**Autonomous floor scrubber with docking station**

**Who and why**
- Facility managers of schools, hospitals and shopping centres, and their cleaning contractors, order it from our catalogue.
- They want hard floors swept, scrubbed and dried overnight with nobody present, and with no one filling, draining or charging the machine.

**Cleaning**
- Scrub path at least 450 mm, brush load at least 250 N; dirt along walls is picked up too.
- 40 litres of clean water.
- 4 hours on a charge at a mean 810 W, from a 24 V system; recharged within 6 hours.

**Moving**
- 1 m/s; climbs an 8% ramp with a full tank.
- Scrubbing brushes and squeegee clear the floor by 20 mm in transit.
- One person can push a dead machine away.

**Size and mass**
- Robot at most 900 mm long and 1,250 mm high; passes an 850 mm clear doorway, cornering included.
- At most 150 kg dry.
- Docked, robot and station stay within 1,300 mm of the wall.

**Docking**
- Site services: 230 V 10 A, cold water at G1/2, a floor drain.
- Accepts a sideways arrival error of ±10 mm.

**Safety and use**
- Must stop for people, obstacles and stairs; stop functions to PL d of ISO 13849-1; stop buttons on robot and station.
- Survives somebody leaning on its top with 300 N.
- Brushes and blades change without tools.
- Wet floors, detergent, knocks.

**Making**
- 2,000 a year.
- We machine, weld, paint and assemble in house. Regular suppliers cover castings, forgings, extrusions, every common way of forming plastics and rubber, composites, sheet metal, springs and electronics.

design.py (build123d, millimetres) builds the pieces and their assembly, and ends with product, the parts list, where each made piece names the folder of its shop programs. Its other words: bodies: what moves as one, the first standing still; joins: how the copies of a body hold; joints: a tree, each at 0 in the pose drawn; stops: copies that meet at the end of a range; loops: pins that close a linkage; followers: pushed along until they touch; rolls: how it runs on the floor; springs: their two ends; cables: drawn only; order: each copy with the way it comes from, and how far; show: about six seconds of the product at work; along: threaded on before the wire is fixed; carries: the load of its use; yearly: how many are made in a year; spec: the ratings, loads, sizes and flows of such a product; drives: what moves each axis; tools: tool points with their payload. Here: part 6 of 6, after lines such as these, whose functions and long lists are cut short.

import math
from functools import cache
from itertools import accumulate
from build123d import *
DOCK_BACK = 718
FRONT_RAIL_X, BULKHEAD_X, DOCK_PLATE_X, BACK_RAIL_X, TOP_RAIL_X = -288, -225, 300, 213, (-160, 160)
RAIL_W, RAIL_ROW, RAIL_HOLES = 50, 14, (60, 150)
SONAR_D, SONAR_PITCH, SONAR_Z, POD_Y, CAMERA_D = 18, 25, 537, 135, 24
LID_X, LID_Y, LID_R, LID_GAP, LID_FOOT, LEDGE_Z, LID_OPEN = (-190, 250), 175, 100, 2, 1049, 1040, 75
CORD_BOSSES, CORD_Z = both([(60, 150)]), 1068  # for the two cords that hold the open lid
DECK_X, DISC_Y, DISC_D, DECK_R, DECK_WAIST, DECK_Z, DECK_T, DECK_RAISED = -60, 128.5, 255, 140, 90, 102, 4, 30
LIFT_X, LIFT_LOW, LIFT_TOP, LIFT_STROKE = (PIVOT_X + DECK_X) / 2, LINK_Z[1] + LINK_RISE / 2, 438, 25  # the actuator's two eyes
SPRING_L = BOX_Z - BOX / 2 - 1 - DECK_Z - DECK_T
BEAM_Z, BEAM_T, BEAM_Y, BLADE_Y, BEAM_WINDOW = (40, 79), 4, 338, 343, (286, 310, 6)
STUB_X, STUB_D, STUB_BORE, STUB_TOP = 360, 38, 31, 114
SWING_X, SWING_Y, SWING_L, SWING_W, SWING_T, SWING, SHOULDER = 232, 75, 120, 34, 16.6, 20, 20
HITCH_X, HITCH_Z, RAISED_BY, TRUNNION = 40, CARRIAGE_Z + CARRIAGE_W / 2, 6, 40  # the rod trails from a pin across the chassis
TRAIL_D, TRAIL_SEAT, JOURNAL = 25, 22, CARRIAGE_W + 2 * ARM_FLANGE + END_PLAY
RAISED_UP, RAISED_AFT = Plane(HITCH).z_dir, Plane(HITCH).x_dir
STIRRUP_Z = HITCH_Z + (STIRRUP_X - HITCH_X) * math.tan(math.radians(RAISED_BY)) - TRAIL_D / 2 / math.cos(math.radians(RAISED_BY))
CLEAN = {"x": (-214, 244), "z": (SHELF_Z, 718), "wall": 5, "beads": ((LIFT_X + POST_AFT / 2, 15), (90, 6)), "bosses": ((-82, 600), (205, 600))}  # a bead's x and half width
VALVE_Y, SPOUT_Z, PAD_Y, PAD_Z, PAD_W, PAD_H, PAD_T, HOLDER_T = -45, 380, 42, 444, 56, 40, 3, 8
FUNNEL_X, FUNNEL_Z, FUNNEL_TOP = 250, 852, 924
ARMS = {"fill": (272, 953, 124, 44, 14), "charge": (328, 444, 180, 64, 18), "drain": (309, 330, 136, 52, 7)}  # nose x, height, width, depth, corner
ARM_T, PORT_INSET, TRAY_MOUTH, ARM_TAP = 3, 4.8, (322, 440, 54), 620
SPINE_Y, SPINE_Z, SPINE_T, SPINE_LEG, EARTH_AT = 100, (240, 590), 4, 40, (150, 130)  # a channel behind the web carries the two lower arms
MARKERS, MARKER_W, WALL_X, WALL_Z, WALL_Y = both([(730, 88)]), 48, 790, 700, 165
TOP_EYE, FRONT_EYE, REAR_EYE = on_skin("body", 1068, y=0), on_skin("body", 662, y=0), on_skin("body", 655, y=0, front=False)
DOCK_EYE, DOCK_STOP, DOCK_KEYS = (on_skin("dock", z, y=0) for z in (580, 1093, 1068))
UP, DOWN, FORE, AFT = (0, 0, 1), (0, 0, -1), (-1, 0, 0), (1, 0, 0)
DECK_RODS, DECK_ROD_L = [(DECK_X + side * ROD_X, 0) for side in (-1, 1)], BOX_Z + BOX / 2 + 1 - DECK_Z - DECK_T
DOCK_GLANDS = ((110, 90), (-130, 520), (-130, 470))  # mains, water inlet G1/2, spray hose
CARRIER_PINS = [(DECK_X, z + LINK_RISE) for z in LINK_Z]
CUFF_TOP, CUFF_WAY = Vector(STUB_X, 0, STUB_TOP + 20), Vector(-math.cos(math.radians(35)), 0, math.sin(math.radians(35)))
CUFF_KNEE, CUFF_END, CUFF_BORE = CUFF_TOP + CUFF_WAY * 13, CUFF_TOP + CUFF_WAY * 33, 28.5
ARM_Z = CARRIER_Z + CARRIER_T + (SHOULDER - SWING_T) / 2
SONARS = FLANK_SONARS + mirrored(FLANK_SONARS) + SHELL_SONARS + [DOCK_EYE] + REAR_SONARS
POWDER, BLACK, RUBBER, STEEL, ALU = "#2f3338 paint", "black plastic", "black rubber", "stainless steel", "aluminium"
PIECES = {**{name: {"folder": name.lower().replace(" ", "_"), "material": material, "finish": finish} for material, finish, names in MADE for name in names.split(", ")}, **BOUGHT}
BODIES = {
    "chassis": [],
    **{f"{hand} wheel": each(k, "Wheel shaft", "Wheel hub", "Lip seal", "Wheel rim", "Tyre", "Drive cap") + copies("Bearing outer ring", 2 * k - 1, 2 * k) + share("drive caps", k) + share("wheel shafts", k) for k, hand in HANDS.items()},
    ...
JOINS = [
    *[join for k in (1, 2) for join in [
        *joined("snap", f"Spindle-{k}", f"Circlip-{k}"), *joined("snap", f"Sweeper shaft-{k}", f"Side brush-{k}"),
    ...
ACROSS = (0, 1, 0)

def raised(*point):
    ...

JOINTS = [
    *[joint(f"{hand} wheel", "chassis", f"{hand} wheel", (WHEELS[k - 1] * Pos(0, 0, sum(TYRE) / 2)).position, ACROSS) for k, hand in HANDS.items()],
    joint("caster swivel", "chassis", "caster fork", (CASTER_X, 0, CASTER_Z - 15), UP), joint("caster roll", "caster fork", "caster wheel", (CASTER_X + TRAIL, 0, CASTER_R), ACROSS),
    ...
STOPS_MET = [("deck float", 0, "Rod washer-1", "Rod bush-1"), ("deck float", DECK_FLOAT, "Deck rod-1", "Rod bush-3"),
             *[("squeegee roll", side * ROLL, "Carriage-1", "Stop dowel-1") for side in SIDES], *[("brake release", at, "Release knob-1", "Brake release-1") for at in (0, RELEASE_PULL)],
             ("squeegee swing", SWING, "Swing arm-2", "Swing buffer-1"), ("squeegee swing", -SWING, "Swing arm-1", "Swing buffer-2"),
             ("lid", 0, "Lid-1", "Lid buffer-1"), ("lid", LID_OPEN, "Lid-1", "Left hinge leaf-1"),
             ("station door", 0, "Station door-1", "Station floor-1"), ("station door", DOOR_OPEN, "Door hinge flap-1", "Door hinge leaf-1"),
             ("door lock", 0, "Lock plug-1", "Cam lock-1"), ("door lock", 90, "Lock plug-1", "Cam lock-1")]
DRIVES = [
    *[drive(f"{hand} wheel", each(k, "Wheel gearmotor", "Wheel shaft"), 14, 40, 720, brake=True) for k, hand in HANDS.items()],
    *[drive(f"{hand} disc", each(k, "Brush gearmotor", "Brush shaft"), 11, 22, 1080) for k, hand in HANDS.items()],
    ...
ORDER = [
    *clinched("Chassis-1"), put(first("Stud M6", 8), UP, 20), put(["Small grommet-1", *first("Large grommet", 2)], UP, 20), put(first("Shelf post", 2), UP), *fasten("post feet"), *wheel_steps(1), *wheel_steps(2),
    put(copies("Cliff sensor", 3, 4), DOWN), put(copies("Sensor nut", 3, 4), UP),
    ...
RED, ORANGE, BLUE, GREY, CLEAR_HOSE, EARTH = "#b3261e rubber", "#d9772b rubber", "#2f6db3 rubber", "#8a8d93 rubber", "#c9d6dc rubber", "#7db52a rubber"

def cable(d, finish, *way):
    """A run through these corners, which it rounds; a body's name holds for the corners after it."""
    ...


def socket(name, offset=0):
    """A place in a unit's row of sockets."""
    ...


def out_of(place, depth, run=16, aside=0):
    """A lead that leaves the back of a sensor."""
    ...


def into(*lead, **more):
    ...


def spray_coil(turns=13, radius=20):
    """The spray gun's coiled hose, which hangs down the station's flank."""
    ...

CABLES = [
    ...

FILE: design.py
    cable(3, BLUE, socket("computer", 18), (-239, 70, 678), (-264, 70, 678), (-264, 70, 462), (292, 70, 462), (292, 70, 654), (318, 70, 654), REAR_EYE[0] - REAR_EYE[1] * 10 + Vector(0, CAMERA_D / 2, 0)),
    cable(32, GREY, "station", (ARM_TAP, 0, 279), (ARM_TAP, 0, 18)),  # station: tray to the floor drain
    cable(10, BLUE, "station", (WALL_X, *DOCK_GLANDS[1]), (700, *DOCK_GLANDS[1]), (630, -130, 520), (630, -50, 520), (702, -50, 520), (702, -122, 520), socket("fill valve", -22)),  # water inlet
    cable(10, BLUE, "station", socket("fill valve", 22), (702, -78, 774), (620, -78, 774), (620, 0, 774), (ARM_TAP, 0, 900), (ARM_TAP, 0, ARMS["fill"][1]), (288, 0, ARMS["fill"][1])),  # valve to spout
    cable(6, BLUE, "station", socket("fill valve", -8), (702, -108, 764), (658, -108, 764), (658, -174, 764), (658, -174, 470), (658, -130, 470), (704, *DOCK_GLANDS[2]), (DOCK_BACK, *DOCK_GLANDS[2])),  # valve to the spray hose
    cable(8, RUBBER, "station", (WALL_X, *DOCK_GLANDS[0]), (704, *DOCK_GLANDS[0]), (646, 110, 90), (646, 44, 90), (702, 44, 90), (702, 100, 90), socket("mains breaker", -10)),  # mains
    cable(8, RUBBER, "station", socket("mains breaker", 10), (702, 120, 150), (702, 198, 150), (702, 198, 700), (702, 168, 750), socket("safety relay", 18)),
    cable(8, RUBBER, "station", socket("safety relay", -2), (702, 148, 566), (702, 90, 566), socket("charger", 90)),  # switched mains to the charger
    cable(4, EARTH, "station", socket("mains breaker", 20), (702, 130, 170), (712.4, EARTH_AT[0], 152), (712.4, EARTH_AT[0], EARTH_AT[1] + 4)),  # protective earth to the frame's stud
    cable(6, RED, "station", socket("charger", 20), (702, 20, 564), (702, -40, 564), (620, -40, 564), (620, 4, 564), (ARM_TAP, 4, 490), (ARM_TAP, 4, PAD_Z), (500, PAD_Y, PAD_Z), (346, PAD_Y, PAD_Z)),  # charger to contacts
    cable(6, RUBBER, "station", socket("charger", -20), (702, -20, 568), (702, -64, 568), (620, -64, 568), (620, -64, 524), (620, -4, 524), (ARM_TAP, -4, 490), (ARM_TAP, -4, PAD_Z), (500, -PAD_Y, PAD_Z), (346, -PAD_Y, PAD_Z)),
    cable(4, RED, "station", socket("charger", -96), (702, -96, 532), (702, -62, 532), (702, -62, 480), (702, -98, 480), (702, -98, 100), (702, -70, 100), socket("dock controller", -40)),  # 24 V to the dock controller
    cable(4, GREY, "station", socket("dock controller", -28), (702, -58, 100), (626, -58, 100), (626, -94, 100), (626, -94, 766), (702, -94, 766), socket("fill valve", 6)),  # fill valve
    cable(3, GREY, "station", socket("dock controller", -16), (702, -46, 102), (610, -46, 102), (610, -94, 102), (610, -94, 978), (610, 0, 978), *into(DOCK_KEYS, 0)),  # keypad
    cable(4, RED, "station", socket("safety relay", -20), (702, 130, 770), (702, 86, 770), (702, 86, 1000), (663, 0, 1000), *into(DOCK_STOP, 26)),  # stop button, both contacts
    cable(3, GREY, "station", socket("dock controller", 8), (702, -22, 102), (606, -22, 102), (606, -94, 102), (606, -94, 580), (606, 0, 580), *into(DOCK_EYE, 20)),  # sonar
    *[cable(2, GREY, (TOP_RAIL_X[1] - RAIL_ROW - 4, y, LEDGE_Z + 1.2), (12, y, LEDGE_Z + 1.2), "lid", (12, y, CORD_Z - 1.2), (x - 4, y, CORD_Z - 1.2)) for x, y in CORD_BOSSES],  # the lid's cords; their eyes lie under screw heads
    *[cable(3, GREY, *out_of(upper, 20, 11, -4), *into(lower, 20, 11, 4)) for lower, upper in zip(SONARS[:8:2], SONARS[1:8:2])],  # from each upper sonar to the lower
    spray_coil(),
]

DECK_DOWN, SQUEEGEE_DOWN = DECK_RAISED / 2 - 0.1, round(STIRRUP_Z - HITCH_Z + TRAIL_D / 2 - 0.1, 1)


def scrubbing(run, turns):
    return {"roll": run, "undock": run, "left disc": -360 * turns, "right disc": 360 * turns, "left side brush": -240 * turns, "right side brush": 240 * turns}

product = {
    "name": "Autonomous floor scrubber with docking station",
    "yearly": 2000,
    "pieces": PIECES,
    "bodies": BODIES,
    "joins": JOINS,
    "joints": JOINTS,
    "stops": [{"joint": name, "at": at, "between": pair} for name, at, *pair in STOPS_MET],
    "loops": [{"between": ["deck ram", "upper link"], "at": [LIFT_X, 0, LIFT_LOW], "axis": ACROSS},
              {"between": ["lower link", "deck carrier"], "at": [DECK_X, 0, CARRIER_PINS[0][1]], "axis": ACROSS},
              {"between": ["right swing arm", "squeegee"], "at": list(raised(SWING_X + SWING_L, SWING_Y, ARM_Z + SWING_T / 2)), "axis": list(RAISED_UP)}],
    "followers": [{"joint": "squeegee float", "between": ["Carriage rod-1", "Lift stirrup-1"], "toward": 1}],
    "springs": [{"copy": f"Deck spring-{k}", "from": ["deck", [x, y, DECK_Z + DECK_T]], "to": ["deck carrier", [x, y, DECK_Z + DECK_T + SPRING_L]]} for k, (x, y) in enumerate(DECK_RODS, 1)],
    "rolls": {"along": FORE, "wheels": [["left wheel", "Tyre-1"], ["right wheel", "Tyre-2"], ["caster roll", "Caster wheel-1"]]},
    "drives": DRIVES,
    "tools": [{"on": "Clean tank-1", "at": [sum(CLEAN["x"]) / 2, 0, sum(CLEAN["z"]) / 2], "payload_kg": 40}],
    "carries": [{"on": ["Shelf-1"], "newtons": 550}],
    "cables": CABLES,
    "order": ORDER,
    "show": [{"move": {"roll": 300, "undock": 300}, "seconds": 1},
             {"move": {"deck lift": DECK_DOWN, "squeegee lift": SQUEEGEE_DOWN}, "light": True, "seconds": 1},
             {"move": {**scrubbing(600, 3), "squeegee swing": 12}, "seconds": 1.5, "steady": True},
             {"move": {**scrubbing(900, 6), "squeegee swing": -12}, "seconds": 1.5, "steady": True},
             {"move": {"deck lift": 0, "squeegee lift": 0, "squeegee swing": 0, "lid": 60}, "seconds": 1}],
    # The mass is an estimate: 135 kg for the dry robot, and 25 kg for its station. The power is the mean while it scrubs.
    "spec": {"grams": 160000, "volts": 24, "watts": 810, "run_hours": 4,
             "flows": [{"of": "water", "bar": 0, "in": [FUNNEL_X, 0, FUNNEL_TOP - 3], "out": [FUNNEL_X, 0, FUNNEL_Z - 27], "bore": 18},
                       {"of": "air", "bar": 0, "in": [round(v, 1) for v in raised(STUB_X, 0, BEAM_Z[1] - 10)], "out": [round(v, 1) for v in raised(*(CUFF_END - CUFF_WAY * 3))], "bore": 28}]},
}
